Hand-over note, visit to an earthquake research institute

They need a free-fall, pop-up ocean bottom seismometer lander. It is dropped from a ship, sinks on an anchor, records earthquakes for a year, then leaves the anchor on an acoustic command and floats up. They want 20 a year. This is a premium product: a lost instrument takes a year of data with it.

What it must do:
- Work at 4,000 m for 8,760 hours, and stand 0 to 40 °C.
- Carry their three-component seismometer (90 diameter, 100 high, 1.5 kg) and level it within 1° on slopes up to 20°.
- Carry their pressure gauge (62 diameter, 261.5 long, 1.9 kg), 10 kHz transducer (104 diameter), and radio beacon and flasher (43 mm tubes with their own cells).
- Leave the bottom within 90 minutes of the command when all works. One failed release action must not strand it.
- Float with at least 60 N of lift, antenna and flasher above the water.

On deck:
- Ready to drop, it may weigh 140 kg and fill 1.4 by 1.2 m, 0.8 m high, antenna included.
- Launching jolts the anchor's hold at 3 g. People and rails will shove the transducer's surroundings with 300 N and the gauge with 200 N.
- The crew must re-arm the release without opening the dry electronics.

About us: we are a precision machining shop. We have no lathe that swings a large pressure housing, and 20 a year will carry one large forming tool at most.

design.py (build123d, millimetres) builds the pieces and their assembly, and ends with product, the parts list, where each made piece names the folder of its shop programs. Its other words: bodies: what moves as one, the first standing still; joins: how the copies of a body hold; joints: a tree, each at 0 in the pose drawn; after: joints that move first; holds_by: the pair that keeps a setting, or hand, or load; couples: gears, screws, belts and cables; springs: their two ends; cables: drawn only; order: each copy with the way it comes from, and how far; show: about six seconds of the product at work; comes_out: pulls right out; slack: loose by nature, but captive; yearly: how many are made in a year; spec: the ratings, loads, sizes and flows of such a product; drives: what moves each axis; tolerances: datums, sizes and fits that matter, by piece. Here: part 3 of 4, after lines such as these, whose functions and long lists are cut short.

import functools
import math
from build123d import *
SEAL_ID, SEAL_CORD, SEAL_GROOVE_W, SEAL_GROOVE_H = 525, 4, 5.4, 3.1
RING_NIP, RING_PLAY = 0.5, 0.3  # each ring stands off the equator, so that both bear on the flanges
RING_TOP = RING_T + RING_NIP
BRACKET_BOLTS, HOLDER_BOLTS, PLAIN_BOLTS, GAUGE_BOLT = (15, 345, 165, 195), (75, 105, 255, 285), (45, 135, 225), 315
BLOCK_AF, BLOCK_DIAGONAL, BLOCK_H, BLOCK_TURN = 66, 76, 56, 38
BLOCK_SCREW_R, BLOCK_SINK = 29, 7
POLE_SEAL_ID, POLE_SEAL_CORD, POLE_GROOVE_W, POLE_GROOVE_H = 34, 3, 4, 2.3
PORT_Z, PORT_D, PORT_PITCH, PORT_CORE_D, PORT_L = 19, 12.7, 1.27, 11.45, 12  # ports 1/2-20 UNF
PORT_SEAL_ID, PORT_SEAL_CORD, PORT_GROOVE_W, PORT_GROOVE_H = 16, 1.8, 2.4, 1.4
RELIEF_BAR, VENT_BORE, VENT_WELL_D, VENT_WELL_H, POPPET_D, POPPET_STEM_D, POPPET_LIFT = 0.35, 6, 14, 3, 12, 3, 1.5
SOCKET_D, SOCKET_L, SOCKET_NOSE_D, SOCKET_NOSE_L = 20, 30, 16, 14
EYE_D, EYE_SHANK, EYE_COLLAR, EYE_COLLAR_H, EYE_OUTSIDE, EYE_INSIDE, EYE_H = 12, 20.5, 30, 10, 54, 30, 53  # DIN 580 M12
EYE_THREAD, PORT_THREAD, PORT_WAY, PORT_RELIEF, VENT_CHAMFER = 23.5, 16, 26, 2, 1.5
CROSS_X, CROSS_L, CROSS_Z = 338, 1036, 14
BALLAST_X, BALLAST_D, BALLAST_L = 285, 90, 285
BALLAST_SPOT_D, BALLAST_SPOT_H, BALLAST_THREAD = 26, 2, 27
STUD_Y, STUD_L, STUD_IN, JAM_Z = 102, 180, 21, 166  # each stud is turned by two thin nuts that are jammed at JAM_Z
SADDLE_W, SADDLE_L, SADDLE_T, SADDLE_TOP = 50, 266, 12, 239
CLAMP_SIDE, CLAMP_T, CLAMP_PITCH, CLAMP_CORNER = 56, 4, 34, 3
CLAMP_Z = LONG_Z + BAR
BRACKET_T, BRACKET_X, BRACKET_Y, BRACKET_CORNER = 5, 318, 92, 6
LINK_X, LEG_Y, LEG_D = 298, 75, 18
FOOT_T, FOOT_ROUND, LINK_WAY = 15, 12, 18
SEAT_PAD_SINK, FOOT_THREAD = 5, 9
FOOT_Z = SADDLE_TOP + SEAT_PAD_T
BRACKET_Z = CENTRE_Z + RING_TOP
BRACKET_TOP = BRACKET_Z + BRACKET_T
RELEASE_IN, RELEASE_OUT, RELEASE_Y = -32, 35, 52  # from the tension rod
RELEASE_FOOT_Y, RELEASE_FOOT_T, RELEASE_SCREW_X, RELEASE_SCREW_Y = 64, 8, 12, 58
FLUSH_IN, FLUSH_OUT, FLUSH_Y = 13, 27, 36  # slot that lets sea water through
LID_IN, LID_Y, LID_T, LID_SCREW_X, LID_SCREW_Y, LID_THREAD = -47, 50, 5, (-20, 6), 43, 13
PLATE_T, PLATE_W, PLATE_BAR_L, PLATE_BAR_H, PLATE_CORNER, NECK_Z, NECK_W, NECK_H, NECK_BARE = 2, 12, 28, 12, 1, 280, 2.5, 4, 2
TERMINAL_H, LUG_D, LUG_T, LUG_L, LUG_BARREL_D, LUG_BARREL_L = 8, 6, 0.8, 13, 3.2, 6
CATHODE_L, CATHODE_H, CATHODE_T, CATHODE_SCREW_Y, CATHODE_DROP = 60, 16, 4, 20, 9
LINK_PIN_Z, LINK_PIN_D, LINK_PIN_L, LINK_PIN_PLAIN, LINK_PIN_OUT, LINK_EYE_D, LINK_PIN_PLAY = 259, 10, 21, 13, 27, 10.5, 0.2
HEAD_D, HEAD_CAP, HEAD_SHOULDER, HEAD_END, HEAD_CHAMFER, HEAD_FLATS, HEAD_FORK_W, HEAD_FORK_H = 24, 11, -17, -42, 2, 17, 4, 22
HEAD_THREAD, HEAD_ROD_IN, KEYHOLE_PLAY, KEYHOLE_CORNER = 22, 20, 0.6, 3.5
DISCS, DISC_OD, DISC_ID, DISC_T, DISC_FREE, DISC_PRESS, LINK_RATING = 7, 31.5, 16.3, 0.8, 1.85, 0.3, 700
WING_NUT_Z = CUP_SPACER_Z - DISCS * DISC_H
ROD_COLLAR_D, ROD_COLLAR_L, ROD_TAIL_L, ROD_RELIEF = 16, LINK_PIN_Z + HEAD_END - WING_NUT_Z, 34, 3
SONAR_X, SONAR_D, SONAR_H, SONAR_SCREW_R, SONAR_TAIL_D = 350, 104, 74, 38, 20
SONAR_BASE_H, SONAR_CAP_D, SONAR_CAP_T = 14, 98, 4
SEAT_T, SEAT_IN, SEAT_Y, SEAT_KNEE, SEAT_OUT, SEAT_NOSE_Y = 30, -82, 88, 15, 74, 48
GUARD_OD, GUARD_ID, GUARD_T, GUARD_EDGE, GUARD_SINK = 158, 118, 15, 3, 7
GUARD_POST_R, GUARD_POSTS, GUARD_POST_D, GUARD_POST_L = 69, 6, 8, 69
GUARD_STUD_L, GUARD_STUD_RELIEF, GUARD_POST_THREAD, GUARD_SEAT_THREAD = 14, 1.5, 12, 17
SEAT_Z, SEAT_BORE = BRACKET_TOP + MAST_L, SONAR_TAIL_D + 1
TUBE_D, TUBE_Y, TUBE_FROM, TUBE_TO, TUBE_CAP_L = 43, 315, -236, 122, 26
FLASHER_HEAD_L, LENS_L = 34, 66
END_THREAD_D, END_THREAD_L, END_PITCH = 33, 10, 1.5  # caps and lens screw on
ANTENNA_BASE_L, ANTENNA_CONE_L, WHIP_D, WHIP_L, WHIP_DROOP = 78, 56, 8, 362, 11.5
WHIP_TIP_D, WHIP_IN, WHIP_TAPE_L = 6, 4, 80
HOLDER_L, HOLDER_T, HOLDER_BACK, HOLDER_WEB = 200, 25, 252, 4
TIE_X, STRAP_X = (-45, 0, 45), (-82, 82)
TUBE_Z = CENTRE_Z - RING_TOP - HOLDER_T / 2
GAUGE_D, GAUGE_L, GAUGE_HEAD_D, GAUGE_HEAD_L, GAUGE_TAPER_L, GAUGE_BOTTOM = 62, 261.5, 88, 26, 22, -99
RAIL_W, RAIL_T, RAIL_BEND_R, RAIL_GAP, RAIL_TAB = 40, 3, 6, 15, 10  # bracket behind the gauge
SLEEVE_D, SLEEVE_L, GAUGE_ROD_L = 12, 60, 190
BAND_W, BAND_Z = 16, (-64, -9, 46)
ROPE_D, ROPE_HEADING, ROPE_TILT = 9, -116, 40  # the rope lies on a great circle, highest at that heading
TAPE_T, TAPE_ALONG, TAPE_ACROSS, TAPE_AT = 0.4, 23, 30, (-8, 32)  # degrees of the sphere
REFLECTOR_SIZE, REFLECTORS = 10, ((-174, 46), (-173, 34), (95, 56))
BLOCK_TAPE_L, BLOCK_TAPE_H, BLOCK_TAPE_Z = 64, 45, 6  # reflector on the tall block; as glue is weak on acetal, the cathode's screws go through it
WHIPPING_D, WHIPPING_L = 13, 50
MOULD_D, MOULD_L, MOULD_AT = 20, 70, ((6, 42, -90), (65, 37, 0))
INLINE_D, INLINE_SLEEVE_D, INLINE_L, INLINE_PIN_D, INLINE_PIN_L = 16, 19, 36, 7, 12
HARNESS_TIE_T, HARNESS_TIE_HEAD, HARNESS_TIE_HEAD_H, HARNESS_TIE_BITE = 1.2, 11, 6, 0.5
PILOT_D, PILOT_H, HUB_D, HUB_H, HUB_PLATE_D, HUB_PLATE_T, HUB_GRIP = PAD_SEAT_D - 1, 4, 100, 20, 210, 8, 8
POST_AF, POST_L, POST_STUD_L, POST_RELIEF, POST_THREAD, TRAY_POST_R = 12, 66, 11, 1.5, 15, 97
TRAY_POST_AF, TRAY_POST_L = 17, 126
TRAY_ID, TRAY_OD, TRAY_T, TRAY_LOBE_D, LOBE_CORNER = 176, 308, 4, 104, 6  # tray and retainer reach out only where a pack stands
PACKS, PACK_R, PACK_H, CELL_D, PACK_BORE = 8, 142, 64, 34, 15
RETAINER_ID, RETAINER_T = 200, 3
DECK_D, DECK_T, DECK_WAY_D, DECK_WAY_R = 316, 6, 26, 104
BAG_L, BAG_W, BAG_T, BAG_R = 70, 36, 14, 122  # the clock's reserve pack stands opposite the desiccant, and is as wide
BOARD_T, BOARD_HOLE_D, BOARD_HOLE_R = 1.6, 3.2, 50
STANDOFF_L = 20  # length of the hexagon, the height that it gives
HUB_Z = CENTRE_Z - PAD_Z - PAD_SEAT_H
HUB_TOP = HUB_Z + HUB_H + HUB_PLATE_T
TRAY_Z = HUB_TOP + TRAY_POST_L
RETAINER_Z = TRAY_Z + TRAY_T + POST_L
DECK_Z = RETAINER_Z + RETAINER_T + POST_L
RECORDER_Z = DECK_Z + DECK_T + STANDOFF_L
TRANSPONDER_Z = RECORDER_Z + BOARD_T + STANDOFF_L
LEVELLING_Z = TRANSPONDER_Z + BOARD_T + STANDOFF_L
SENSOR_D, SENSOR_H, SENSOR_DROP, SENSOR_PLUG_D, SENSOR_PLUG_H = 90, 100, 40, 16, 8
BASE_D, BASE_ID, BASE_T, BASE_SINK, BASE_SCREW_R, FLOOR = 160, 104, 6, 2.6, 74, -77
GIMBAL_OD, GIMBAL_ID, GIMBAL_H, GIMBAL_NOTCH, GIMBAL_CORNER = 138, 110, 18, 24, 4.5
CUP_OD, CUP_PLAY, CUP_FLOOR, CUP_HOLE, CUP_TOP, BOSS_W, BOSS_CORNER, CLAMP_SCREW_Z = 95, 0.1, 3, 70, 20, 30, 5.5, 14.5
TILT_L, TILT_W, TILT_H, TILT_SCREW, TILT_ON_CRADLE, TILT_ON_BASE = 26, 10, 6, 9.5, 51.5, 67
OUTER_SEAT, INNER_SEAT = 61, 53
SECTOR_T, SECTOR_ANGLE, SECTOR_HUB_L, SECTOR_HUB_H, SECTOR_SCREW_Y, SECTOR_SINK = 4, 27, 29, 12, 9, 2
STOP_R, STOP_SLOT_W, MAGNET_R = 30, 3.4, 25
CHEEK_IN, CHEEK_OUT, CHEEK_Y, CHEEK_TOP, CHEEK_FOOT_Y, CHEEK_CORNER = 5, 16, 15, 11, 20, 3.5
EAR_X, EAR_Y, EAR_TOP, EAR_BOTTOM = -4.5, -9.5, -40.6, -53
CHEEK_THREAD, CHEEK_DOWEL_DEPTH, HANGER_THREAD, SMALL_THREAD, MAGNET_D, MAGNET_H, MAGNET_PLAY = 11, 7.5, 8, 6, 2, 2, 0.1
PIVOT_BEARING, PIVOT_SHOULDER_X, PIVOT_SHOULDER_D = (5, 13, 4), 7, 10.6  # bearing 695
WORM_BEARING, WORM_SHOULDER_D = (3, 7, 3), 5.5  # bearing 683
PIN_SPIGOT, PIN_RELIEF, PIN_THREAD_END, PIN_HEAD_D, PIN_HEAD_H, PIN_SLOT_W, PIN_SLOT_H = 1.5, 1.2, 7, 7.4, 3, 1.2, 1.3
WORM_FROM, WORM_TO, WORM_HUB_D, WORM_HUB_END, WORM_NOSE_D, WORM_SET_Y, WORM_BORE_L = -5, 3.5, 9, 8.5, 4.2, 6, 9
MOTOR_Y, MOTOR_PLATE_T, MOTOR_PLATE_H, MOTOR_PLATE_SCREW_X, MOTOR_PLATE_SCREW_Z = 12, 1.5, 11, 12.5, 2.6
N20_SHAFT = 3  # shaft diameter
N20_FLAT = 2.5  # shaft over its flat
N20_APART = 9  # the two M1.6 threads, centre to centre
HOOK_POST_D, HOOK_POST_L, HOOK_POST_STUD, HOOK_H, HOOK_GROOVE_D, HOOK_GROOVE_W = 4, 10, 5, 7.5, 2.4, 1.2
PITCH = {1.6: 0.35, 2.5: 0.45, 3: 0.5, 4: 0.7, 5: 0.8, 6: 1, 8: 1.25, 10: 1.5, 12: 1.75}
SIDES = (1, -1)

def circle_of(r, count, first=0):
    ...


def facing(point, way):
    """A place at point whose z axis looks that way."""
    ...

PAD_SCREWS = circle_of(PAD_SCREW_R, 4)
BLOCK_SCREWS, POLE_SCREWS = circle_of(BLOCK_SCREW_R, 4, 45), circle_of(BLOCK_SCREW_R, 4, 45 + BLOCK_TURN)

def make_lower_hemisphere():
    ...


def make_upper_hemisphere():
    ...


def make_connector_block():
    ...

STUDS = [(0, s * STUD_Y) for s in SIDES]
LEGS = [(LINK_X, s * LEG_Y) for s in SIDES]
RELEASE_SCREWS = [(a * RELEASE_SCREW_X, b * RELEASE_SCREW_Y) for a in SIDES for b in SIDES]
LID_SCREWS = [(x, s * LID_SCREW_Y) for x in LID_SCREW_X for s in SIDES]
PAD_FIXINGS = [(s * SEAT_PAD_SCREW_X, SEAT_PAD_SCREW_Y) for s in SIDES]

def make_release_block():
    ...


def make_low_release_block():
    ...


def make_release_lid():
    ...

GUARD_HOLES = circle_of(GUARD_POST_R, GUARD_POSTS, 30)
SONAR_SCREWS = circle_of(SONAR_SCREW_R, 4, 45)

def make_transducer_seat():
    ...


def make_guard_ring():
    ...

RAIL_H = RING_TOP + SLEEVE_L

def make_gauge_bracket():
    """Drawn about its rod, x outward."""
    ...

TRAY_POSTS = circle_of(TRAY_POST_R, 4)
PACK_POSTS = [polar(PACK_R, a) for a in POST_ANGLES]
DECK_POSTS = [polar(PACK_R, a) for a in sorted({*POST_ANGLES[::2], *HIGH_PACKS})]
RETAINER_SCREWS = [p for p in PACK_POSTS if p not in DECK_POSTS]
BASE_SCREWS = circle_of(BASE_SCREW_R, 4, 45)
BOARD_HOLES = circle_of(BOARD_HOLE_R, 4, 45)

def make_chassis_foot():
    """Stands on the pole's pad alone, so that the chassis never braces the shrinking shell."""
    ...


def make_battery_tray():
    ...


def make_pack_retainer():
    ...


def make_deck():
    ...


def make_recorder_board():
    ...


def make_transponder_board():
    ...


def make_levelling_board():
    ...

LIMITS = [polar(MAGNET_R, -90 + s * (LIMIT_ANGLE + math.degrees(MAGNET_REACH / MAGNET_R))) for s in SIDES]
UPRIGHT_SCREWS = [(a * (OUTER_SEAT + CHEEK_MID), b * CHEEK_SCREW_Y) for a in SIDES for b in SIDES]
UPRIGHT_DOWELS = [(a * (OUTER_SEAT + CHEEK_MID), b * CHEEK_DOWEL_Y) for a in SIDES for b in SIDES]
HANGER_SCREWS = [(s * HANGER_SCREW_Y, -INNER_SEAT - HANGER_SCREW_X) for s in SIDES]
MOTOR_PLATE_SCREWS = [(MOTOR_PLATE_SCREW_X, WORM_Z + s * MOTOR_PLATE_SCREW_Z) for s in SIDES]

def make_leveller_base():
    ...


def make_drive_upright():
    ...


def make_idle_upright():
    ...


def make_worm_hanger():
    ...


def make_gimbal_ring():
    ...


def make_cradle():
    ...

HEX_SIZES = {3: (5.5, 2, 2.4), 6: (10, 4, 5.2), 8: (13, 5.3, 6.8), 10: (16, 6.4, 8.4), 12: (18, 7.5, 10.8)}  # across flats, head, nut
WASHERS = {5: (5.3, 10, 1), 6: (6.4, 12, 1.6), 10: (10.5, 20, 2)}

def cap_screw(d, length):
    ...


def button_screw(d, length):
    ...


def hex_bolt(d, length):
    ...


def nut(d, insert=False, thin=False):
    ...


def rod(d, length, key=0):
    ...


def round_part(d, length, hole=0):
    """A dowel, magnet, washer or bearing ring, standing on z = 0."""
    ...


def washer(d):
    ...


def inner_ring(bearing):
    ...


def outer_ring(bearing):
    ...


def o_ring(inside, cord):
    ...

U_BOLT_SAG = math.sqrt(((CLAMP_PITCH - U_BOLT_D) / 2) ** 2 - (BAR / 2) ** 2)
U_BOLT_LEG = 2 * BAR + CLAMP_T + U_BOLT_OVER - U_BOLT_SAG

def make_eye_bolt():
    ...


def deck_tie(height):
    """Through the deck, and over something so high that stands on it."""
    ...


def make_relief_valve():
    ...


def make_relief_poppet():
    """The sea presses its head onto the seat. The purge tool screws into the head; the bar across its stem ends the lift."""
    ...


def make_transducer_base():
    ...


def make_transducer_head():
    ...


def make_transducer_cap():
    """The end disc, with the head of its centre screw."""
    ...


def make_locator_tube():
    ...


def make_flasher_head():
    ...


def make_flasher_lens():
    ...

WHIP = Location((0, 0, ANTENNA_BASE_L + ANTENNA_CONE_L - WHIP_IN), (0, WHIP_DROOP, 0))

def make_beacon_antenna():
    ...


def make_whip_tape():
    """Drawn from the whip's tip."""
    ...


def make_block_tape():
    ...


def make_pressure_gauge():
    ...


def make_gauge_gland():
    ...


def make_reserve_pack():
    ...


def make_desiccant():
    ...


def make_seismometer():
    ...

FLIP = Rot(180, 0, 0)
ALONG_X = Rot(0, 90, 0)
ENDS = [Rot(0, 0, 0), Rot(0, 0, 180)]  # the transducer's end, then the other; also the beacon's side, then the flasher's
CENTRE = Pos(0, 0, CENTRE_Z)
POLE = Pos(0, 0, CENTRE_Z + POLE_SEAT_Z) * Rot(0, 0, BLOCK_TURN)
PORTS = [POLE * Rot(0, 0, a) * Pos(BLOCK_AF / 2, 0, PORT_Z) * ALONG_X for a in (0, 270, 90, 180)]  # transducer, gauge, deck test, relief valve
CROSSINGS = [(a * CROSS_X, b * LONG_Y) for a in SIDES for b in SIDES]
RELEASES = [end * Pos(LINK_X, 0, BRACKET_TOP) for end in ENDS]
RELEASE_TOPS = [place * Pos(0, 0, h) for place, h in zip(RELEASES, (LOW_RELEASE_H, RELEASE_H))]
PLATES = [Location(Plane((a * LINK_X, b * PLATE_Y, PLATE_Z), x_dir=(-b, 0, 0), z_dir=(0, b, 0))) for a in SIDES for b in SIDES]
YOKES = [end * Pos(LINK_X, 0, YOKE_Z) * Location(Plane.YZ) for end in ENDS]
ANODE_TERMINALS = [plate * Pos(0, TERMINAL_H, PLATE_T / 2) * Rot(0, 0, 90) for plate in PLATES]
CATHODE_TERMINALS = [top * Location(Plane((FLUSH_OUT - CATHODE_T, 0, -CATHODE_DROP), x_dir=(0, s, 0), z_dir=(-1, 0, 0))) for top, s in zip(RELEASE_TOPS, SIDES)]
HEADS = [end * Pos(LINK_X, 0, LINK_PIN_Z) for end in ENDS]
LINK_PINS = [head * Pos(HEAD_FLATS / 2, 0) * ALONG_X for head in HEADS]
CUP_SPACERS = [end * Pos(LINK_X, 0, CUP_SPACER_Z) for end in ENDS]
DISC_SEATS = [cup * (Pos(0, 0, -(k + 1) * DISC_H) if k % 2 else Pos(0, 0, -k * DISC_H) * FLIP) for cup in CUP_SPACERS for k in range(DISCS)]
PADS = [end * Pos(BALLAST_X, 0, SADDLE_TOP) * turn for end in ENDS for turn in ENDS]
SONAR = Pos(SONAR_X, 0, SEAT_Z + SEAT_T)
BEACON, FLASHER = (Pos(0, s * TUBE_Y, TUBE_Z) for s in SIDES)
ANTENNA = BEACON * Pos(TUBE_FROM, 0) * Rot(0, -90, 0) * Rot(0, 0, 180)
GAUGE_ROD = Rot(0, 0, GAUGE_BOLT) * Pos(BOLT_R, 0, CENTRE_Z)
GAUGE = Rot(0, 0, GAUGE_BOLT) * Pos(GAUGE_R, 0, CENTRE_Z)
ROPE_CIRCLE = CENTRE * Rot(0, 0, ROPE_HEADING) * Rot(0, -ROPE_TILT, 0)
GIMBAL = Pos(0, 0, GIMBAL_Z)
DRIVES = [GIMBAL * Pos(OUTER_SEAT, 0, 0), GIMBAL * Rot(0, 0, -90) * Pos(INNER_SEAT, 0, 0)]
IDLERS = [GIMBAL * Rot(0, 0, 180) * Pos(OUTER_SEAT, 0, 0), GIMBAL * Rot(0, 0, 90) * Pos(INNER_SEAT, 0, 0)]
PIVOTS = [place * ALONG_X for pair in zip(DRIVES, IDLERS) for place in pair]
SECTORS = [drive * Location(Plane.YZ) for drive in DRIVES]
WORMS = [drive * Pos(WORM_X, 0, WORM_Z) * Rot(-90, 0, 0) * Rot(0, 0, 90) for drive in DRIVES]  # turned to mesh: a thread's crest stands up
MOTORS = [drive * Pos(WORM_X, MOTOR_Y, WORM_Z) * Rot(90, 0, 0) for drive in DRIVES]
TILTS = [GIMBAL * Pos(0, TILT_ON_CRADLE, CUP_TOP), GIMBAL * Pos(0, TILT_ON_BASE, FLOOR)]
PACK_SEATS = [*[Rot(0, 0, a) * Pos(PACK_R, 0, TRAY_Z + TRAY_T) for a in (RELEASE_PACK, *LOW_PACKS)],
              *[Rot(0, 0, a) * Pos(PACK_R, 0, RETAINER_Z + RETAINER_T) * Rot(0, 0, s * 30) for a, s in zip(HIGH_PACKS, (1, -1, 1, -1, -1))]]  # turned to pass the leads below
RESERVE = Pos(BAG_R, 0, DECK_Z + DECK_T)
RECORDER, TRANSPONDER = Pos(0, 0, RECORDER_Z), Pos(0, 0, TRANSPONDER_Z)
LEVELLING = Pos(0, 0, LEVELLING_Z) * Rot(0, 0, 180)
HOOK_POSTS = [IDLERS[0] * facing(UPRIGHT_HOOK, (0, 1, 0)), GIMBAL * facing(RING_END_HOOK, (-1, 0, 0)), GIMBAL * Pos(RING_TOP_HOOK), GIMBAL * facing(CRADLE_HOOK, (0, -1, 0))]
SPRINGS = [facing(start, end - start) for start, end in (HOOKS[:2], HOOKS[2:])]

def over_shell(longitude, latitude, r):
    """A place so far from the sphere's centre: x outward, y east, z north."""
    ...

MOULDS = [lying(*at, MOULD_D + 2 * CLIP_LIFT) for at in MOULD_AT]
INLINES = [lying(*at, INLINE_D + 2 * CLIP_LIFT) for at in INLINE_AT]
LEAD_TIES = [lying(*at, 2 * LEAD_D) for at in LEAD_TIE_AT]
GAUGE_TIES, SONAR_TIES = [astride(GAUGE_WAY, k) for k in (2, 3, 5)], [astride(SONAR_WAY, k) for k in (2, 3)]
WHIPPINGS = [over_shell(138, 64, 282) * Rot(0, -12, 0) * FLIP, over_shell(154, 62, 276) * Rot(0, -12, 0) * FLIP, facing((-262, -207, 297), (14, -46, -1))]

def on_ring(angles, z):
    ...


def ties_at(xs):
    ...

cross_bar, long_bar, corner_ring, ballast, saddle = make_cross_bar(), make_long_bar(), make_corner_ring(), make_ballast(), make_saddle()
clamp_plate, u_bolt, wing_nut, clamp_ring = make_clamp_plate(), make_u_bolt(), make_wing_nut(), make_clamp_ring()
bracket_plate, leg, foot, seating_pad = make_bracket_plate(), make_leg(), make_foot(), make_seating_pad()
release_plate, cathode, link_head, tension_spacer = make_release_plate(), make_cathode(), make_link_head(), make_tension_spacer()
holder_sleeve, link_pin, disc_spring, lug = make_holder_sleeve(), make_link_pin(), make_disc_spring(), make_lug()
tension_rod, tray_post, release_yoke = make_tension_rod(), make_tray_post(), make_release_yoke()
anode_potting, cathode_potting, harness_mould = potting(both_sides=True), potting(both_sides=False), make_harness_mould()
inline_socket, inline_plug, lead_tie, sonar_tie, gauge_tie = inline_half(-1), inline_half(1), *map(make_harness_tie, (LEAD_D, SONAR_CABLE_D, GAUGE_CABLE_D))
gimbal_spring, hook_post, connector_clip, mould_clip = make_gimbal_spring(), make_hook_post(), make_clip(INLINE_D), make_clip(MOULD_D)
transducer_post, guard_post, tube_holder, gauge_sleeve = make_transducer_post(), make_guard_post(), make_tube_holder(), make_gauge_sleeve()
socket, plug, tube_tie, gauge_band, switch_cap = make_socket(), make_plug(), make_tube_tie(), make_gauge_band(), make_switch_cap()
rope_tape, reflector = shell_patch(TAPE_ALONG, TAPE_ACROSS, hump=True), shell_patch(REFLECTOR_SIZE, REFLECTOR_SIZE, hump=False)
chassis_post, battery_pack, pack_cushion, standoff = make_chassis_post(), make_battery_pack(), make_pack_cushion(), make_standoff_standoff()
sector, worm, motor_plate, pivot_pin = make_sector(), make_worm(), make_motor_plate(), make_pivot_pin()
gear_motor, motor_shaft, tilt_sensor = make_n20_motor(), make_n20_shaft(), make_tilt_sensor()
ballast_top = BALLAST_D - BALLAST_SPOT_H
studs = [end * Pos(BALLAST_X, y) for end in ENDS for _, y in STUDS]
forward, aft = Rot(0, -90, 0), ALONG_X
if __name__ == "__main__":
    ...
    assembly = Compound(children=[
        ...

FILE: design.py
        *[Pos(x, y, CLAMP_Z) * clamp_plate for x, y in CROSSINGS],  # Clamp plate
        *[Pos(x, y + s * CLAMP_PITCH / 2, CROSS_Z + U_BOLT_SAG) * u_bolt for x, y in CROSSINGS for s in SIDES],  # U-bolt
        *[Pos(x + a * CLAMP_PITCH / 2, y + s * CLAMP_PITCH / 2, CLAMP_Z + CLAMP_T) * nut(8) for x, y in CROSSINGS for s in SIDES for a in SIDES],  # Clamp nut
        *[stud * Pos(0, 0, ballast_top - STUD_IN + STUD_L) * rod(12, STUD_L) for stud in studs],  # Anchor stud
        *[stud * Pos(0, 0, z) * nut(12) for z in (ballast_top, SADDLE_TOP - SADDLE_T - HEX_SIZES[12][2]) for stud in studs],  # Stud nut
        *[stud * Pos(0, 0, JAM_Z) * turn * nut(12, thin=True) for turn in (Pos(), FLIP) for stud in studs],  # Jam nut
        *[end * Pos(BALLAST_X, 0, SADDLE_TOP) * saddle for end in ENDS],  # Saddle
        *[head * link_head for head in HEADS],  # Link head
        *[place * release_yoke for place in YOKES],  # Release yoke
        *[place * link_pin for place in LINK_PINS],  # Link pin
        *[end * Pos(LINK_X, 0, WING_NUT_Z) * tension_rod for end in ENDS],  # Tension rod
        *[place * tension_spacer for place in CUP_SPACERS],  # Tension spacer
        *[place * disc_spring for place in DISC_SEATS],  # Disc spring
        *[end * Pos(LINK_X, 0, WING_NUT_Z) * Rot(180, 0, 90) * wing_nut for end in ENDS],  # Wing nut

        CENTRE * FLIP * make_lower_hemisphere(),  # Lower hemisphere-1

        CENTRE * make_upper_hemisphere(),  # Upper hemisphere-1
        CENTRE * Pos(0, 0, -SEAL_GROOVE_H / 2) * o_ring(SEAL_ID, SEAL_CORD),  # Main O-ring-1
        *[CENTRE * turn * Pos(0, 0, RING_NIP) * clamp_ring for turn in (FLIP, Pos())],  # Clamp ring
        *[place * FLIP * hex_bolt(6, 55) for place in on_ring(PLAIN_BOLTS + BRACKET_BOLTS, -RING_TOP)],  # Ring bolt
        *[place * FLIP * holder_sleeve for place in on_ring(HOLDER_BOLTS, -RING_TOP)],  # Holder sleeve
        *[place * FLIP * washer(6) for place in on_ring(HOLDER_BOLTS, -RING_TOP - HOLDER_T)],  # Holder washer
        *[place * FLIP * hex_bolt(6, 80) for place in on_ring(HOLDER_BOLTS, -RING_TOP - HOLDER_T - WASHERS[6][2])],  # Holder bolt
        *[place * nut(6, True) for place in on_ring(PLAIN_BOLTS + HOLDER_BOLTS, RING_TOP) + on_ring(BRACKET_BOLTS, RING_TOP + BRACKET_T)],  # Ring nut
        POLE * make_connector_block(),  # Connector block-1
        POLE * Pos(0, 0, POLE_GROOVE_H / 2) * o_ring(POLE_SEAL_ID, POLE_SEAL_CORD),  # Pole O-ring-1
        *[POLE * Pos(x, y, BLOCK_H - BLOCK_SINK) * cap_screw(6, 60) for x, y in BLOCK_SCREWS],  # Block screw
        POLE * Pos(0, 0, BLOCK_H) * make_eye_bolt(),  # Lifting eye-1
        *[port * Pos(0, 0, -PORT_GROOVE_H / 2) * o_ring(PORT_SEAL_ID, PORT_SEAL_CORD) for port in PORTS],  # Port O-ring
        *[port * socket for port in PORTS[:3]],  # Bulkhead connector
        *[port * Pos(0, 0, SOCKET_L) * plug for port in PORTS[:2]],  # Cable plug
        PORTS[2] * Pos(0, 0, SOCKET_L) * plug,  # Dummy plug-1
        PORTS[3] * make_relief_valve(),  # Relief valve-1
        PORTS[3] * make_relief_poppet(),  # Relief poppet-1
        *[ROPE_CIRCLE * Rot(0, 0, a - TAPE_ALONG / 2) * rope_tape for a in TAPE_AT],  # Rope tape
        *[CENTRE * Rot(0, 0, a) * Rot(0, -b, 0) * Rot(0, 0, -REFLECTOR_SIZE / 2) * reflector for a, b in REFLECTORS],  # Reflector
        *[place * Pos(0, 0, -WHIPPING_L / 2) * round_part(WHIPPING_D, WHIPPING_L, ROPE_D - 2 * HARNESS_TIE_BITE) for place in WHIPPINGS],  # Rope whipping
        *[place * mould_clip for place in MOULDS],  # Mould clip
        *[place * harness_mould for place in MOULDS],  # Harness mould
        *[place * connector_clip for place in INLINES],  # Connector clip
        *[place * inline_socket for place in INLINES],  # Release socket
        *[place * inline_plug for place in INLINES],  # Pigtail plug
        *[place * lead_tie for place in LEAD_TIES],  # Lead tie
        *[place * sonar_tie for place in SONAR_TIES],  # Transducer cable tie
        *[place * gauge_tie for place in GAUGE_TIES],  # Gauge cable tie

        *[end * Pos(0, 0, BRACKET_Z) * bracket_plate for end in ENDS],  # Bracket plate
        *[end * Pos(x, y, FOOT_Z + FOOT_T) * leg for end in ENDS for x, y in LEGS],  # Leg
        *[end * Pos(BALLAST_X, 0, FOOT_Z) * foot for end in ENDS],  # Foot
        *[end * Pos(x, y, FOOT_Z) * FLIP * cap_screw(8, 90) for end in ENDS for x, y in LEGS],  # Leg screw
        *[ENDS[1] * Pos(x, y, BRACKET_TOP) * nut(8, True) for x, y in LEGS],  # Leg nut
        *[pad * seating_pad for pad in PADS],  # Seating pad
        *[pad * Pos(x, y, SEAT_PAD_SINK) * FLIP * cap_screw(4, 10) for pad in PADS for x, y in PAD_FIXINGS],  # Pad screw
        RELEASES[0] * make_low_release_block(),  # Low release block-1
        RELEASES[1] * make_release_block(),  # Release block-1
        *[place * Pos(x, y, RELEASE_FOOT_T) * washer(5) for place in RELEASES for x, y in RELEASE_SCREWS],  # Release washer
        *[place * Pos(x, y, RELEASE_FOOT_T + WASHERS[5][2]) * cap_screw(5, 16) for place in RELEASES for x, y in RELEASE_SCREWS],  # Release screw
        *[top * Pos(FLUSH_OUT - CATHODE_T, 0, -CATHODE_DROP) * Location(Plane.YZ) * cathode for top in RELEASE_TOPS],  # Cathode
        *[top * Pos(RELEASE_OUT + under, s * CATHODE_SCREW_Y, -CATHODE_DROP) * ALONG_X * button_screw(4, 12)
          for top, under in zip(RELEASE_TOPS, (0, TAPE_T)) for s in SIDES],  # Cathode screw
        *[place * release_plate for place in PLATES],  # Release plate
        *[place * lug for place in ANODE_TERMINALS + CATHODE_TERMINALS],  # Terminal lug
        *[place * Pos(0, 0, LUG_T) * button_screw(3, 6) for place in ANODE_TERMINALS],  # Anode terminal screw
        *[place * Pos(0, 0, -PLATE_T) * FLIP * nut(3) for place in ANODE_TERMINALS],  # Anode terminal nut
        *[place * anode_potting for place in ANODE_TERMINALS],  # Anode potting
        *[place * Pos(0, 0, LUG_T) * button_screw(3, 4) for place in CATHODE_TERMINALS],  # Cathode terminal screw
        *[place * cathode_potting for place in CATHODE_TERMINALS],  # Cathode potting
        RELEASES[1] * Pos(RELEASE_OUT, 0, BLOCK_TAPE_Z) * make_block_tape(),  # Block reflector-1
        RELEASE_TOPS[1] * make_release_lid(),  # Release lid-1
        *[RELEASE_TOPS[1] * Pos(x, y, LID_T) * button_screw(4, 16) for x, y in LID_SCREWS],  # Lid screw

        *[Pos(x, y, BRACKET_TOP) * transducer_post for x, y in LEGS],  # Transducer post
        Pos(SONAR_X, 0, SEAT_Z) * make_transducer_seat(),  # Transducer seat-1
        *[Pos(x, y, SEAT_Z + SEAT_T) * washer(10) for x, y in LEGS],  # Seat washer
        *[Pos(x, y, SEAT_Z + SEAT_T + WASHERS[10][2]) * hex_bolt(10, 45) for x, y in LEGS],  # Seat bolt
        SONAR * make_transducer_base(),  # Transducer base-1
        SONAR * Pos(0, 0, SONAR_BASE_H) * make_transducer_head(),  # Transducer head-1
        SONAR * Pos(0, 0, SONAR_H - SONAR_CAP_T) * make_transducer_cap(),  # Transducer cap-1
        *[SONAR * Pos(x, y, -SEAT_T) * FLIP * washer(6) for x, y in SONAR_SCREWS],  # Transducer washer
        *[SONAR * Pos(x, y, -SEAT_T - WASHERS[6][2]) * FLIP * cap_screw(6, 40) for x, y in SONAR_SCREWS],  # Transducer screw
        *[SONAR * Pos(x, y) * guard_post for x, y in GUARD_HOLES],  # Guard post
        SONAR * Pos(0, 0, GUARD_POST_L) * make_guard_ring(),  # Guard ring-1
        *[SONAR * Pos(x, y, GUARD_POST_L + GUARD_T - GUARD_SINK) * cap_screw(4, 16) for x, y in GUARD_HOLES],  # Guard screw

        *[side * Pos(0, 0, TUBE_Z) * tube_holder for side in ENDS],  # Tube holder
        BEACON * Pos(TUBE_FROM, 0) * aft * make_locator_tube(),  # Beacon tube-1
        BEACON * Pos(TUBE_TO, 0) * aft * switch_cap,  # Beacon switch cap-1
        ANTENNA * make_beacon_antenna(),  # Beacon antenna-1
        ANTENNA * WHIP * Pos(0, 0, WHIP_L) * make_whip_tape(),  # Whip reflector-1
        FLASHER * Pos(TUBE_FROM, 0) * aft * make_locator_tube(),  # Flasher tube-1
        FLASHER * Pos(TUBE_TO, 0) * aft * switch_cap,  # Flasher switch cap-1
        FLASHER * Pos(TUBE_FROM, 0) * forward * make_flasher_head(),  # Flasher head-1
        FLASHER * Pos(TUBE_FROM - FLASHER_HEAD_L, 0) * forward * make_flasher_lens(),  # Flasher lens-1
        *[place * tube_tie for place in ties_at(TIE_X)],  # Tube tie
        *[place * tube_tie for place in ties_at(STRAP_X)],  # Safety tie
        GAUGE_ROD * Pos(0, 0, GAUGE_ROD_L / 2) * rod(6, GAUGE_ROD_L),  # Gauge rod-1
        *[GAUGE_ROD * turn * Pos(0, 0, RING_TOP) * gauge_sleeve for turn in (Pos(), FLIP)],  # Gauge sleeve
        GAUGE_ROD * make_gauge_bracket(),  # Gauge bracket-1
        *[GAUGE_ROD * turn * Pos(0, 0, RAIL_H + RAIL_T) * nut(6, True) for turn in (Pos(), FLIP)],  # Gauge nut
        GAUGE * Pos(0, 0, GAUGE_BOTTOM) * make_pressure_gauge(),  # Pressure gauge-1
        GAUGE * Pos(0, 0, GAUGE_BOTTOM + GAUGE_L) * make_gauge_gland(),  # Gauge connector-1
        *[GAUGE * Pos(0, 0, z) * gauge_band for z in BAND_Z],  # Gauge band

        Pos(0, 0, HUB_Z) * make_chassis_foot(),  # Chassis foot-1
        *[Pos(x, y, HUB_Z + HUB_GRIP) * cap_screw(6, 16) for x, y in PAD_SCREWS],  # Foot screw
        *[Pos(x, y, HUB_TOP) * tray_post for x, y in TRAY_POSTS],  # Tray post
        *[Pos(x, y, TRAY_Z + TRAY_T) * chassis_post for x, y in PACK_POSTS],  # Chassis post
        *[Pos(x, y, RETAINER_Z + RETAINER_T) * chassis_post for x, y in DECK_POSTS],  # Chassis post
        Pos(0, 0, TRAY_Z) * make_battery_tray(),  # Battery tray-1
        *[Pos(x, y, TRAY_Z) * FLIP * nut(6) for x, y in PACK_POSTS],  # Post nut
        PACK_SEATS[0] * battery_pack,  # Release battery pack-1
        *[place * battery_pack for place in PACK_SEATS[1:]],  # Recorder battery pack
        *[place * Pos(0, 0, PACK_H) * pack_cushion for place in PACK_SEATS],  # Pack cushion
        Pos(0, 0, RETAINER_Z) * make_pack_retainer(),  # Pack retainer-1
        Pos(0, 0, DECK_Z) * make_deck(),  # Deck-1
        *[Pos(x, y, TRAY_Z + TRAY_T) * cap_screw(6, 16) for x, y in TRAY_POSTS],  # Thread-locked chassis screw
        *[Pos(x, y, RETAINER_Z + RETAINER_T) * cap_screw(6, 16) for x, y in RETAINER_SCREWS],  # Thread-locked chassis screw
        *[Pos(x, y, DECK_Z + DECK_T) * washer(6) for x, y in DECK_POSTS],  # Deck washer
        *[Pos(x, y, DECK_Z + DECK_T + WASHERS[6][2]) * cap_screw(6, 20) for x, y in DECK_POSTS],  # Deck screw
        *[Pos(x, y, z - STANDOFF_L) * standoff for z in (RECORDER_Z, TRANSPONDER_Z, LEVELLING_Z) for x, y in BOARD_HOLES],  # Standoff
        RECORDER * make_recorder_board(),  # Recorder board-1
        TRANSPONDER * make_transponder_board(),  # Transponder board-1
        LEVELLING * make_levelling_board(),  # Levelling board-1
        *[LEVELLING * Pos(x, y, BOARD_T) * cap_screw(3, 6) for x, y in BOARD_HOLES],  # Board screw
        Pos(-BAG_R, 0, DECK_Z + DECK_T) * make_desiccant(),  # Desiccant-1
        Pos(-BAG_R, 0, DECK_Z + (DECK_T + BAG_T) / 2) * deck_tie(BAG_T),  # Bag tie-1
        RESERVE * make_reserve_pack(),  # Clock reserve pack-1
        RESERVE * Pos(0, 0, (PACK_H - DECK_T) / 2) * deck_tie(PACK_H),  # Reserve tie-1

        Pos(0, 0, HUB_TOP) * make_leveller_base(),  # Leveller base-1
        *[Pos(x, y, HUB_TOP + BASE_T) * cap_screw(4, 12) for x, y in BASE_SCREWS],  # Base screw
        *[Pos(x, y, HUB_TOP + 0.5) * round_part(3, 12) for x, y in UPRIGHT_DOWELS],  # Upright dowel
        DRIVES[0] * make_drive_upright(),  # Drive upright-1
        IDLERS[0] * make_idle_upright(),  # Idle upright-1
        *[Pos(x, y, HUB_TOP + BASE_SINK) * FLIP * button_screw(4, 12) for x, y in UPRIGHT_SCREWS],  # Upright screw
        GIMBAL * make_gimbal_ring(),  # Gimbal ring-1
        DRIVES[1] * make_worm_hanger(),  # Worm hanger-1
        *[GIMBAL * Pos(x, y, GIMBAL_H / 2) * cap_screw(3, 25) for x, y in HANGER_SCREWS],  # Hanger screw
        GIMBAL * make_cradle(),  # Cradle-1
        GIMBAL * Pos(0, 0, -SENSOR_DROP) * make_seismometer(),  # Seismometer-1
        GIMBAL * facing((0, SENSOR_D / 2 + 12, CLAMP_SCREW_Z), (0, 1, 0)) * rod(5, 12, 2.5),  # Sensor set screw-1
        *[pivot * Pos(0, 0, PIVOT_SHOULDER_X) * outer_ring(PIVOT_BEARING) for pivot in PIVOTS],  # Pivot bearing outer
        *[pivot * Pos(0, 0, PIVOT_SHOULDER_X) * inner_ring(PIVOT_BEARING) for pivot in PIVOTS],  # Pivot bearing inner
        *[pivot * pivot_pin for pivot in PIVOTS],  # Pivot pin
        *[place * sector for place in SECTORS],  # Sector
        *[place * Pos(s * SECTOR_SCREW_Y, 0, SECTOR_T - SECTOR_SINK) * button_screw(3, 8) for place in SECTORS for s in SIDES],  # Sector screw
        *[place * Pos(0, -MAGNET_R, SECTOR_T - MAGNET_H) * round_part(MAGNET_D, MAGNET_H) for place in SECTORS],  # Limit magnet
        *[place * Pos(0, -STOP_R, 1) * round_part(3, 12) for place in SECTORS],  # Stop pin
        *[place * Pos(x, y, CHEEK_IN) * round_part(4, CHEEK_OUT - CHEEK_IN) for place in SECTORS for x, y in LIMITS],  # Limit switch
        *[place * worm for place in WORMS],  # Worm
        *[place * facing((0, N20_FLAT - N20_SHAFT / 2 + 3, WORM_SET_Y), (0, 1, 0)) * rod(2.5, 3, 1.3) for place in WORMS],  # Worm set screw
        *[place * Pos(0, 0, EAR_Y - WORM_BEARING[2]) * outer_ring(WORM_BEARING) for place in WORMS],  # Worm bearing outer
        *[place * Pos(0, 0, EAR_Y - WORM_BEARING[2]) * inner_ring(WORM_BEARING) for place in WORMS],  # Worm bearing inner
        *[place * gear_motor for place in MOTORS],  # Gear motor
        *[place * Pos(0, 0, MOTOR_Y) * Rot(0, 180, 0) * motor_shaft for place in WORMS],  # Motor shaft
        *[place * motor_plate for place in MOTORS],  # Motor plate
        *[place * Pos(s * N20_APART / 2, 0, MOTOR_PLATE_T) * cap_screw(1.6, 3) for place in MOTORS for s in SIDES],  # Motor screw
        *[drive * facing((x, MOTOR_Y, z), (0, 1, 0)) * cap_screw(2.5, 6) for drive in DRIVES for x, z in MOTOR_PLATE_SCREWS],  # Motor plate screw
        *[place * tilt_sensor for place in TILTS],  # Tilt sensor
        *[place * Pos(s * TILT_SCREW, 0, TILT_H) * cap_screw(2.5, 10) for place in TILTS for s in SIDES],  # Tilt screw
        *[place * hook_post for place in HOOK_POSTS],  # Spring post
        *[place * gimbal_spring for place in SPRINGS],  # Gimbal spring
    ])


# ================================================================ product
def copies(name, first, last=None):
    """Names of copies first to last, or of the first so many."""
    return [f"{name}-{k}" for k in (range(first, last + 1) if last else range(1, first + 1))]


def made(name, material, finish, *threads):
    entry = {"folder": name.lower().replace(" ", "_"), "material": material, "finish": finish}
    return {name: {**entry, "threads": list(threads)} if threads else entry}


def thread(male, d, start, end, pitch=None):
    return {"male": male, "d": d, "pitch": pitch or PITCH[d], "from": list(start), "to": list(end)}


def end_thread(male, z):
    return thread(male, END_THREAD_D, (0, 0, z), (0, 0, z + END_THREAD_L), END_PITCH)


def post_threads(length):
    return thread(True, 6, (0, 0, -POST_RELIEF), (0, 0, -POST_STUD_L)), thread(False, 6, (0, 0, length), (0, 0, length - POST_THREAD))


def unit(name, material, finish, grams, *threads):
    entry = {"bought": name, "material": material, "finish": finish, "grams": grams}
    return {**entry, "threads": list(threads)} if threads else entry


def band(name, finish, grams):
    return {**unit(name, "pa66", finish, grams), "flexible": True}


def wet(name):
    """A standard part that stays with the instrument in the sea."""
    return {"bought": name, "material": TITANIUM, "finish": "titanium"}


def dry(name):
    return {"bought": name, "material": "stainless steel 304", "finish": "stainless steel"}


def plated(name):
    return {"bought": name, "finish": "zinc steel"}


def spot(place, x=0, y=0, z=0):
    return [round(v, 2) for v in (place * Pos(x, y, z)).position]


def heading(place, x=0, y=0, z=0):
    return [round(v, 3) for v in (place * Pos(x, y, z)).position - place.position]


def on_sphere(longitude, latitude, r):
    return spot(over_shell(longitude, latitude, r))


def cable(d, finish, *points):
    """Points are [x, y, z] on the lander, or (body, [x, y, z]). At each one the cable heads from the point before to the one after."""
    points = [p if isinstance(p, tuple) else ("lander", p) for p in points]
    places = [Vector(*p) for _, p in points]
    legs = [(b - a).normalized() for a, b in zip(places, places[1:])]
    ways = [legs[0], *[(a + b).normalized() for a, b in zip(legs, legs[1:])], legs[-1]]
    return {"d": d, "finish": finish, "through": [[body, p, [round(v, 3) for v in way]] for (body, p), way in zip(points, ways)]}


def put(names, way, travel):
    return {"put": [names] if isinstance(names, str) else names, "from": list(way), "travel": travel}


def poured(name):
    return {"put": [name], "in_place": "poured"}


def wound(names):
    return {"put": names, "in_place": "wound"}


TITANIUM, PURE_TITANIUM, STEEL, ALUMINIUM, ACETAL = "titanium grade 5", "titanium grade 2", "mild steel S235", "aluminium 6061-T6", "acetal (POM)"
RED, ORANGE, BLUE, ANODISED = "#a8322c paint", "#ff6a14 paint", "#1468c8 plastic", "anodised aluminium"
BEACON_UNIT = "submersible VHF radio beacon 43 mm, with its own cells and pressure switch"
FLASHER_UNIT = "submersible xenon flasher 43 mm, with its own cells and pressure switch"
SONAR_UNIT = "potted acoustic transducer 104 mm, 10 kHz, 75 nF"
GAUGE_UNIT = "silicon resonant water pressure gauge, 70 MPa, 261.5 mm"
TIE_UNIT = "weatherproof cable tie, 7.6 wide, nylon 66"
INLINE_UNIT = "wet-mate in-line connector pair with locking sleeve and pigtails, 1 pin, 70 MPa"
POTTING = "two-part polyurethane potting resin for underwater cable joints"
RELIEF_UNIT = f"deep-sea pressure relief and purge valve 1/2-20, opens at {RELIEF_BAR} bar, 70 MPa"
MOTOR_UNIT = "micro metal gear motor N20, 12 V, 100 rpm, encoder"
TUBE_ENDS = [end_thread(False, z) for z in (0, TUBE_TO - TUBE_FROM - END_THREAD_L)]
ABOVE, BELOW = (0, 0, 1), (0, 0, -1)

# Screws, posts, pivot pins and limit switches that go into metal, and have no lock nut, are fitted with medium thread lock
pieces = {
    **made("Cross bar", STEEL, RED), **made("Long bar", STEEL, RED), **made("Corner ring", STEEL, RED), **made("Clamp plate", STEEL, "zinc steel"),
    **made("Ballast", STEEL, RED, *[thread(False, 12, (x, y, BALLAST_D / 2 - BALLAST_SPOT_H), (x, y, BALLAST_D / 2 - BALLAST_THREAD)) for x, y in STUDS]),
    **made("Saddle", STEEL, RED, *[thread(False, 12, (x, y, 0), (x, y, -SADDLE_T)) for x, y in STUDS]),
    **made("Tension spacer", STEEL, "zinc steel"),
    **made("Tension rod", STEEL, "zinc steel", thread(True, 12, (0, 0, -ROD_RELIEF), (0, 0, -ROD_TAIL_L)),
           thread(True, 12, (0, 0, ROD_COLLAR_L + ROD_RELIEF), (0, 0, ROD_COLLAR_L + HEAD_ROD_IN))),
    **made("Link head", ACETAL, "white plastic", thread(False, 12, (0, 0, HEAD_END), (0, 0, HEAD_END + HEAD_THREAD)),
           thread(False, LINK_PIN_D, (HEAD_FLATS / 2 - LINK_PIN_PLAIN, 0, 0), (-HEAD_D / 2, 0, 0))),
    **made("Link pin", "phenolic laminate", "#6b4226 plastic", thread(True, LINK_PIN_D, (0, 0, -LINK_PIN_PLAIN), (0, 0, -LINK_PIN_L))),
    **made("Lower hemisphere", TITANIUM, ORANGE), **made("Upper hemisphere", TITANIUM, ORANGE), **made("Clamp ring", PURE_TITANIUM, "titanium"),
    **made("Connector block", TITANIUM, "titanium", *[thread(False, PORT_D, (x * BLOCK_AF / 2, y * BLOCK_AF / 2, PORT_Z),
           (x * (BLOCK_AF / 2 - PORT_THREAD), y * (BLOCK_AF / 2 - PORT_THREAD), PORT_Z), PORT_PITCH) for x, y in circle_of(1, 4)]),
    **made("Bracket plate", TITANIUM, "titanium"), **made("Leg", TITANIUM, "titanium"), **made("Foot", TITANIUM, "titanium"),
    **made("Seating pad", ACETAL, "white plastic"), **made("Release block", ACETAL, BLUE), **made("Low release block", ACETAL, BLUE),
    **made("Release lid", "acrylic", "clear"), **made("Release plate", "stainless steel 316", "#7fb89a paint"),
    **made("Cathode", "stainless steel 316", "stainless steel"), **made("Transducer post", TITANIUM, "titanium"),
    **made("Transducer seat", ACETAL, BLUE, *[thread(False, 6, (x, y, SEAT_T), (x, y, SEAT_T - GUARD_STUD_L - 1)) for x, y in GUARD_HOLES]),
    **made("Guard ring", ACETAL, "#2fa6de plastic"),

    **made("Guard post", TITANIUM, "titanium", thread(True, 6, (0, 0, -GUARD_STUD_RELIEF), (0, 0, -GUARD_STUD_L))),
    **made("Tube holder", ACETAL, BLUE), **made("Holder sleeve", TITANIUM, "titanium"),
    **made("Gauge bracket", PURE_TITANIUM, "titanium"), **made("Gauge sleeve", TITANIUM, "titanium"),
    **made("Chassis foot", ALUMINIUM, ANODISED, *[thread(False, 6, (x, y, HUB_H + HUB_PLATE_T), (x, y, HUB_H)) for x, y in TRAY_POSTS]),
    **made("Chassis post", ALUMINIUM, "aluminium", *post_threads(POST_L)), **made("Tray post", ALUMINIUM, "aluminium", *post_threads(TRAY_POST_L)),
    **made("Battery tray", "aluminium 5052-H32", "aluminium"), **made("Pack retainer", "aluminium 5052-H32", "aluminium"),
    **made("Pack cushion", "foam", "black foam"), **made("Deck", ACETAL, "#e6dc8c plastic"),
    **made("Recorder board", "FR4", "green"), **made("Transponder board", "FR4", "green"), **made("Levelling board", "FR4", "green"),
    **made("Leveller base", ALUMINIUM, ANODISED), **made("Drive upright", ALUMINIUM, ANODISED), **made("Idle upright", ALUMINIUM, ANODISED),
    **made("Worm hanger", ALUMINIUM, ANODISED),
    **made("Gimbal ring", ALUMINIUM, ANODISED, *[thread(False, 3, (s * (OUTER_SEAT - PIN_SPIGOT), 0, 0), (s * GIMBAL_ID / 2, 0, 0)) for s in SIDES]),
    **made("Cradle", ALUMINIUM, ANODISED, *[thread(False, 3, (0, s * (INNER_SEAT - PIN_SPIGOT), 0), (0, s * SENSOR_D / 2, 0)) for s in SIDES]),
    **made("Sector", "phosphor bronze", "bronze"), **made("Worm", "stainless steel 303", "stainless steel"),
    **made("Motor plate", "stainless steel 304", "stainless steel"), **made("Gimbal spring", "stainless steel 304", "stainless steel"),
    **made("Pivot pin", "stainless steel 303", "stainless steel", thread(True, 3, (0, 0, -PIN_SPIGOT - PIN_RELIEF), (0, 0, -PIN_THREAD_END))),
    **made("Release yoke", "G10 laminate", "#a9c4a0 plastic"),

    "U-bolt": unit("U-bolt M8, 26 inside, zinc-plated", "mild steel", "zinc steel", 65,
                   *[thread(True, 8, (s * CLAMP_PITCH / 2, 0, U_BOLT_LEG), (s * CLAMP_PITCH / 2, 0, U_BOLT_LEG - 36)) for s in SIDES]),
    "Clamp nut": plated("ISO4032 M8"), "Anchor stud": plated(f"ROD M12x{STUD_L}"), "Stud nut": plated("ISO4032 M12"),
    "Jam nut": plated("ISO4035 M12"),
    "Disc spring": unit("disc spring DIN 2093 C, 31.5 x 16.3 x 0.8, 630 N, stainless", "stainless spring steel 301", "stainless steel", 3.6),
    "Terminal lug": unit("bare ring terminal 0.75 mm2, M3", "copper", "tin", 0.4),
    "Anode terminal screw": wet("ISO7380 M3x6"), "Anode terminal nut": wet("ISO4032 M3"), "Cathode terminal screw": wet("ISO7380 M3x4"),
    "Anode potting": unit(POTTING, "polyurethane", "#8a5a1e plastic", 4), "Cathode potting": unit(POTTING, "polyurethane", "#8a5a1e plastic", 2),
    "Wing nut": unit("wing nut M12, German form, span 65, steel", "mild steel", "#f5b028 paint", 60, thread(False, 12, (0, 0, 0), (0, 0, 14))),
    "Main O-ring": {"bought": f"ORING {SEAL_ID}x{SEAL_CORD}", "material": "rubber NBR"},
    "Pole O-ring": {"bought": f"ORING {POLE_SEAL_ID}x{POLE_SEAL_CORD}", "material": "rubber NBR"},
    "Port O-ring": {"bought": f"ORING {PORT_SEAL_ID}x{PORT_SEAL_CORD}", "material": "rubber NBR"},
    "Ring bolt": wet("ISO4017 M6x55"), "Holder bolt": wet("ISO4017 M6x80"), "Holder washer": wet("ISO7089 M6"), "Ring nut": wet("ISO7040 M6"),
    "Block screw": wet("ISO4762 M6x60"), "Leg screw": wet("ISO4762 M8x90"), "Leg nut": wet("ISO7040 M8"), "Pad screw": wet("ISO4762 M4x10"),
    "Release washer": wet("ISO7089 M5"), "Release screw": wet("ISO4762 M5x16"), "Cathode screw": wet("ISO7380 M4x12"), "Lid screw": wet("ISO7380 M4x16"),
    "Seat washer": wet("ISO7089 M10"), "Seat bolt": wet("ISO4017 M10x45"), "Transducer washer": wet("ISO7089 M6"),
    "Transducer screw": wet("ISO4762 M6x40"),
    "Guard screw": wet("ISO4762 M4x16"), "Gauge rod": wet(f"ROD M6x{GAUGE_ROD_L}"), "Gauge nut": wet("ISO7040 M6"),
    "Lifting eye": unit("eye bolt DIN580 M12, 340 kg, titanium grade 5", TITANIUM, "titanium", 90, thread(True, EYE_D, (0, 0, -EYE_SHANK), (0, 0, 0))),
    "Bulkhead connector": unit("wet-mate bulkhead connector 1/2-20, 8 pins, 70 MPa", TITANIUM, "titanium", 55,
                               thread(True, PORT_D, (0, 0, 0), (0, 0, -PORT_L), PORT_PITCH),
                               thread(True, SOCKET_NOSE_D, (0, 0, SOCKET_L), (0, 0, SOCKET_L + SOCKET_NOSE_L), 1.5)),
    "Relief valve": unit(RELIEF_UNIT, TITANIUM, "titanium", 36, thread(True, PORT_D, (0, 0, -PORT_RELIEF), (0, 0, -PORT_L), PORT_PITCH)),
    "Relief poppet": unit(RELIEF_UNIT, TITANIUM, "titanium", 3),
    "Cable plug": unit("wet-mate cable plug with locking sleeve, 8 pins, keyed", "rubber CR", "black rubber", 45,
                       thread(False, SOCKET_NOSE_D, (0, 0, 0), (0, 0, SOCKET_NOSE_L + 1), 1.5)),
    "Dummy plug": unit("wet-mate dummy plug with locking sleeve", "rubber CR", "black rubber", 45,
                       thread(False, SOCKET_NOSE_D, (0, 0, 0), (0, 0, SOCKET_NOSE_L + 1), 1.5)),
    "Harness mould": unit("moulded underwater cable branch, 20 x 70", "rubber CR", "black rubber", 24),
    **{name: band(f"self-adhesive cable clip for {d}, nylon 66", "black plastic", 1) for name, d in (("Connector clip", INLINE_D), ("Mould clip", MOULD_D))},
    "Release socket": unit(INLINE_UNIT, "rubber CR", "black rubber", 9), "Pigtail plug": unit(INLINE_UNIT, "rubber CR", "black rubber", 11),
    **{name: unit(TIE_UNIT, "pa66", "black plastic", 1) for name in ("Lead tie", "Transducer cable tie", "Gauge cable tie")},
    "Rope whipping": unit("self-amalgamating tape, 19 wide", "rubber EPDM", "black rubber", 4),
    "Rope tape": unit("waterproof adhesive tape, 105 wide", "PVC", "#f6ea28 plastic", 7),
    "Reflector": unit("retro-reflective adhesive tape, 45 wide", "PVC", "#cfdadd plastic", 1),
    **{name: unit(f"retro-reflective adhesive tape, {w} wide", "PVC", "#cfdadd plastic", 1) for name, w in (("Block reflector", BLOCK_TAPE_H), ("Whip reflector", WHIP_TAPE_L))},
    "Transducer base": unit(SONAR_UNIT, TITANIUM, "titanium", 580, *[thread(False, 6, (x, y, 0), (x, y, 12)) for x, y in SONAR_SCREWS]),
    "Transducer head": unit(SONAR_UNIT, "polyurethane", "#2e2c2e plastic", 765), "Transducer cap": unit(SONAR_UNIT, TITANIUM, "titanium", 135),
    "Beacon tube": unit(BEACON_UNIT, "aluminium", "#4a484e paint", 950, *TUBE_ENDS),
    "Beacon switch cap": unit(BEACON_UNIT, "acetal", "black plastic", 60, end_thread(True, -END_THREAD_L)),
    "Beacon antenna": unit(BEACON_UNIT, "polyurethane", "black plastic", 220, end_thread(True, -END_THREAD_L)),
    "Flasher tube": unit(FLASHER_UNIT, "aluminium", ANODISED, 950, *TUBE_ENDS),
    "Flasher switch cap": unit(FLASHER_UNIT, "acetal", "black plastic", 60, end_thread(True, -END_THREAD_L)),
    "Flasher head": unit(FLASHER_UNIT, "acetal", "#3a3d40 plastic", 90, end_thread(True, -END_THREAD_L), end_thread(True, FLASHER_HEAD_L)),
    "Flasher lens": unit(FLASHER_UNIT, "glass", "clear", 80, end_thread(False, 0)),
    "Tube tie": unit(TIE_UNIT, "pa66", "white plastic", 4), "Safety tie": unit(TIE_UNIT, "pa66", "#6a1c2a plastic", 4),
    **{name: band("strapping band 7.6 wide, nylon", "white plastic", grams) for name, grams in (("Bag tie", 2), ("Reserve tie", 3))},
    "Gauge band": band("strapping band 16 wide, nylon", "white plastic", 5),
    "Pressure gauge": unit(GAUGE_UNIT, TITANIUM, "#7f8e99 plastic", 1900), "Gauge connector": unit(GAUGE_UNIT, "acetal", "white plastic", 20),
    "Foot screw": dry("ISO4762 M6x16"), "Thread-locked chassis screw": dry("ISO4762 M6x16"), "Post nut": dry("ISO4032 M6"),
    "Deck washer": dry("ISO7089 M6"), "Deck screw": dry("ISO4762 M6x20"), "Board screw": dry("ISO4762 M3x6"),
    "Recorder battery pack": unit("lithium primary battery pack, 6 D cells, 10.8 V 38 Ah, with protection", "steel", "#2b5fb0 plastic", 640),
    "Release battery pack": unit("lithium primary battery pack, 6 high-rate D cells, 21.6 V 13 Ah 1.8 A, with protection", "steel", "#b03a2b plastic", 640),
    "Clock reserve pack": unit("lithium primary battery pack, 2 D cells, 7.2 V 19 Ah, with protection", "steel", "#2b5fb0 plastic", 215),
    "Standoff": unit("male-female hexagon standoff M3 x 20 + 6, 5.5 across flats, brass", "brass", "brass", 4.45,
                     thread(True, 3, (0, 0, -0.75), (0, 0, -6)), thread(False, 3, (0, 0, STANDOFF_L), (0, 0, STANDOFF_L - 6))),
    "Desiccant": unit("silica gel bag, 30 g", "paper", "white", 30),
    "Seismometer": unit("three-component seismometer 90 x 100, 9 to 36 V, 0.15 W, output 20 V peak", "aluminium", "#55606a paint", 1500),
    "Tilt sensor": unit("two-axis accelerometer tilt sensor, 3.3 V", "pbt", "black plastic", 3),
    "Limit switch": unit("Hall limit switch M4 x 11, 3.3 V", "brass", "nickel", 1, thread(True, 4, (0, 0, 0), (0, 0, CHEEK_OUT - CHEEK_IN))),
    "Gear motor": unit(MOTOR_UNIT, "steel", "zinc steel", 10.5, *[thread(False, 1.6, (s * N20_APART / 2, 0, 0), (s * N20_APART / 2, 0, -1.5)) for s in SIDES]),
    "Motor shaft": unit(MOTOR_UNIT, "steel", "steel", 1.5),
    "Pivot bearing outer": {"bought": "BEARING 695"}, "Pivot bearing inner": {"bought": "BEARING 695"},
    "Worm bearing outer": {"bought": "BEARING 683"}, "Worm bearing inner": {"bought": "BEARING 683"},
    "Spring post": unit("grooved spring anchor M3, 4 x 10, stainless", "stainless steel 303", "stainless steel", 1.1,
                        thread(True, 3, (0, 0, 0), (0, 0, -HOOK_POST_STUD))),
    "Limit magnet": {"bought": f"MAGNET {MAGNET_D}x{MAGNET_H}"}, "Upright dowel": {"bought": "ISO2338 3x12"}, "Stop pin": {"bought": "ISO2338 3x12"},
    "Base screw": dry("ISO4762 M4x12"), "Upright screw": dry("ISO7380 M4x12"), "Hanger screw": dry("ISO4762 M3x25"),
    "Sensor set screw": dry("ISO4026 M5x12"), "Sector screw": dry("ISO7380 M3x8"), "Worm set screw": dry("ISO4026 M2.5x3"),
    "Motor screw": dry("ISO4762 M1.6x3"), "Motor plate screw": dry("ISO4762 M2.5x6"), "Tilt screw": dry("ISO4762 M2.5x10"),
}


def drive_copies(k):
    """What drive k (1 outer, 2 inner) has on the part that carries it, on the part that it turns, and on its worm."""
    two = lambda name: copies(name, 2 * k - 1, 2 * k)
    fixed = [*two("Pivot bearing outer"), *two("Limit switch"), *two("Motor screw"), *two("Motor plate screw"),
             *[f"{name}-{k}" for name in ("Stop pin", "Worm bearing outer", "Gear motor", "Motor plate")]]
    turning = [*two("Pivot bearing inner"), *two("Pivot pin"), *two("Sector screw"), f"Sector-{k}", f"Limit magnet-{k}"]
    return fixed, turning, [f"{name}-{k}" for name in ("Worm", "Worm set screw", "Worm bearing inner", "Motor shaft")]


def carrier_steps(k):
    """The worm and its motor go onto the upright or hanger before the sector comes down into mesh."""
    out, along = heading(DRIVES[k - 1], x=1), heading(DRIVES[k - 1], y=1)
    two = lambda name: copies(name, 2 * k - 1, 2 * k)
    back = [-v for v in along]
    return [put([f"Worm bearing outer-{k}", f"Worm bearing inner-{k}"], along, 40),
            {"group": f"worm drive {k}", "steps": [
                put([f"Gear motor-{k}", f"Motor shaft-{k}"], along, 20), put(f"Motor plate-{k}", back, 15), put(two("Motor screw"), back, 12),
                put(f"Worm-{k}", back, 15), put(f"Worm set screw-{k}", heading(WORMS[k - 1], y=1), 8)]},
            put(f"@worm drive {k}", along, 45), put(two("Motor plate screw"), along, 12), put(two("Limit switch"), out, 15)]


def sector_steps(k):
    out = heading(DRIVES[k - 1], x=1)
    return [put(f"Sector-{k}", out, 10), put(copies("Sector screw", 2 * k - 1, 2 * k), out, 12), put(f"Limit magnet-{k}", out, 5)]


def pivot_steps(k):
    steps = []
    for n in (2 * k - 1, 2 * k):
        out = heading(PIVOTS[n - 1], z=1)
        steps += [put([f"Pivot bearing outer-{n}", f"Pivot bearing inner-{n}"], out, 15), put(f"Pivot pin-{n}", out, 25)]
    return [*steps, put(f"Stop pin-{k}", heading(DRIVES[k - 1], x=1), 20)]


def named(steps):
    """Every copy that the steps put."""
    return [name for step in steps for name in (named(step["steps"]) if "steps" in step else step["put"]) if name[0] != "@"]


anchor_steps = [
    *[step for k, end in enumerate(ENDS, 1) for step in (
        {"group": f"weight {k}", "steps": [put(f"Ballast-{k}", ABOVE, 100), put(f"Cross bar-{k}", heading(end, x=1), 30)]},
        put(f"@weight {k}", ABOVE, 100))],
    *[step for k in (1, 2) for step in (
        {"group": f"runner {k}", "steps": [put(f"Long bar-{k}", ABOVE, 30), put(copies("Corner ring", 2 * k - 1, 2 * k), ABOVE, 40)]},
        put(f"@runner {k}", ABOVE, 100))],
    put(copies("U-bolt", 8), BELOW, 90), put(copies("Clamp plate", 4), ABOVE, 40), put(copies("Clamp nut", 16), ABOVE, 35),
    *[step for k in (1, 2) for step in (
        {"group": f"saddle {k}", "steps": [
            put(f"Saddle-{k}", ABOVE, 20), put(copies("Anchor stud", 2 * k - 1, 2 * k), BELOW, 30),
            put(copies("Stud nut", 2 * k + 3, 2 * k + 4), BELOW, 160), put(copies("Jam nut", 2 * k - 1, 2 * k), BELOW, 110),
            put(copies("Jam nut", 2 * k + 3, 2 * k + 4), BELOW, 105), put(copies("Stud nut", 2 * k - 1, 2 * k), BELOW, 40)]},
        put(f"@saddle {k}", ABOVE, 40))],
    *[step for k in (1, 2) for step in (
        {"group": f"tension link {k}", "steps": [put(f"Link head-{k}", ABOVE, 30), put(f"Tension rod-{k}", BELOW, 30)]},
        put(f"@tension link {k}", ABOVE, 80))],
    *[{"put": [name], "path": [[0, 0, -65], heading(end, x=120)]} for k, end in enumerate(ENDS, 1)
      for name in (f"Tension spacer-{k}", *copies("Disc spring", DISCS * (k - 1) + 1, DISCS * k), f"Wing nut-{k}")]]
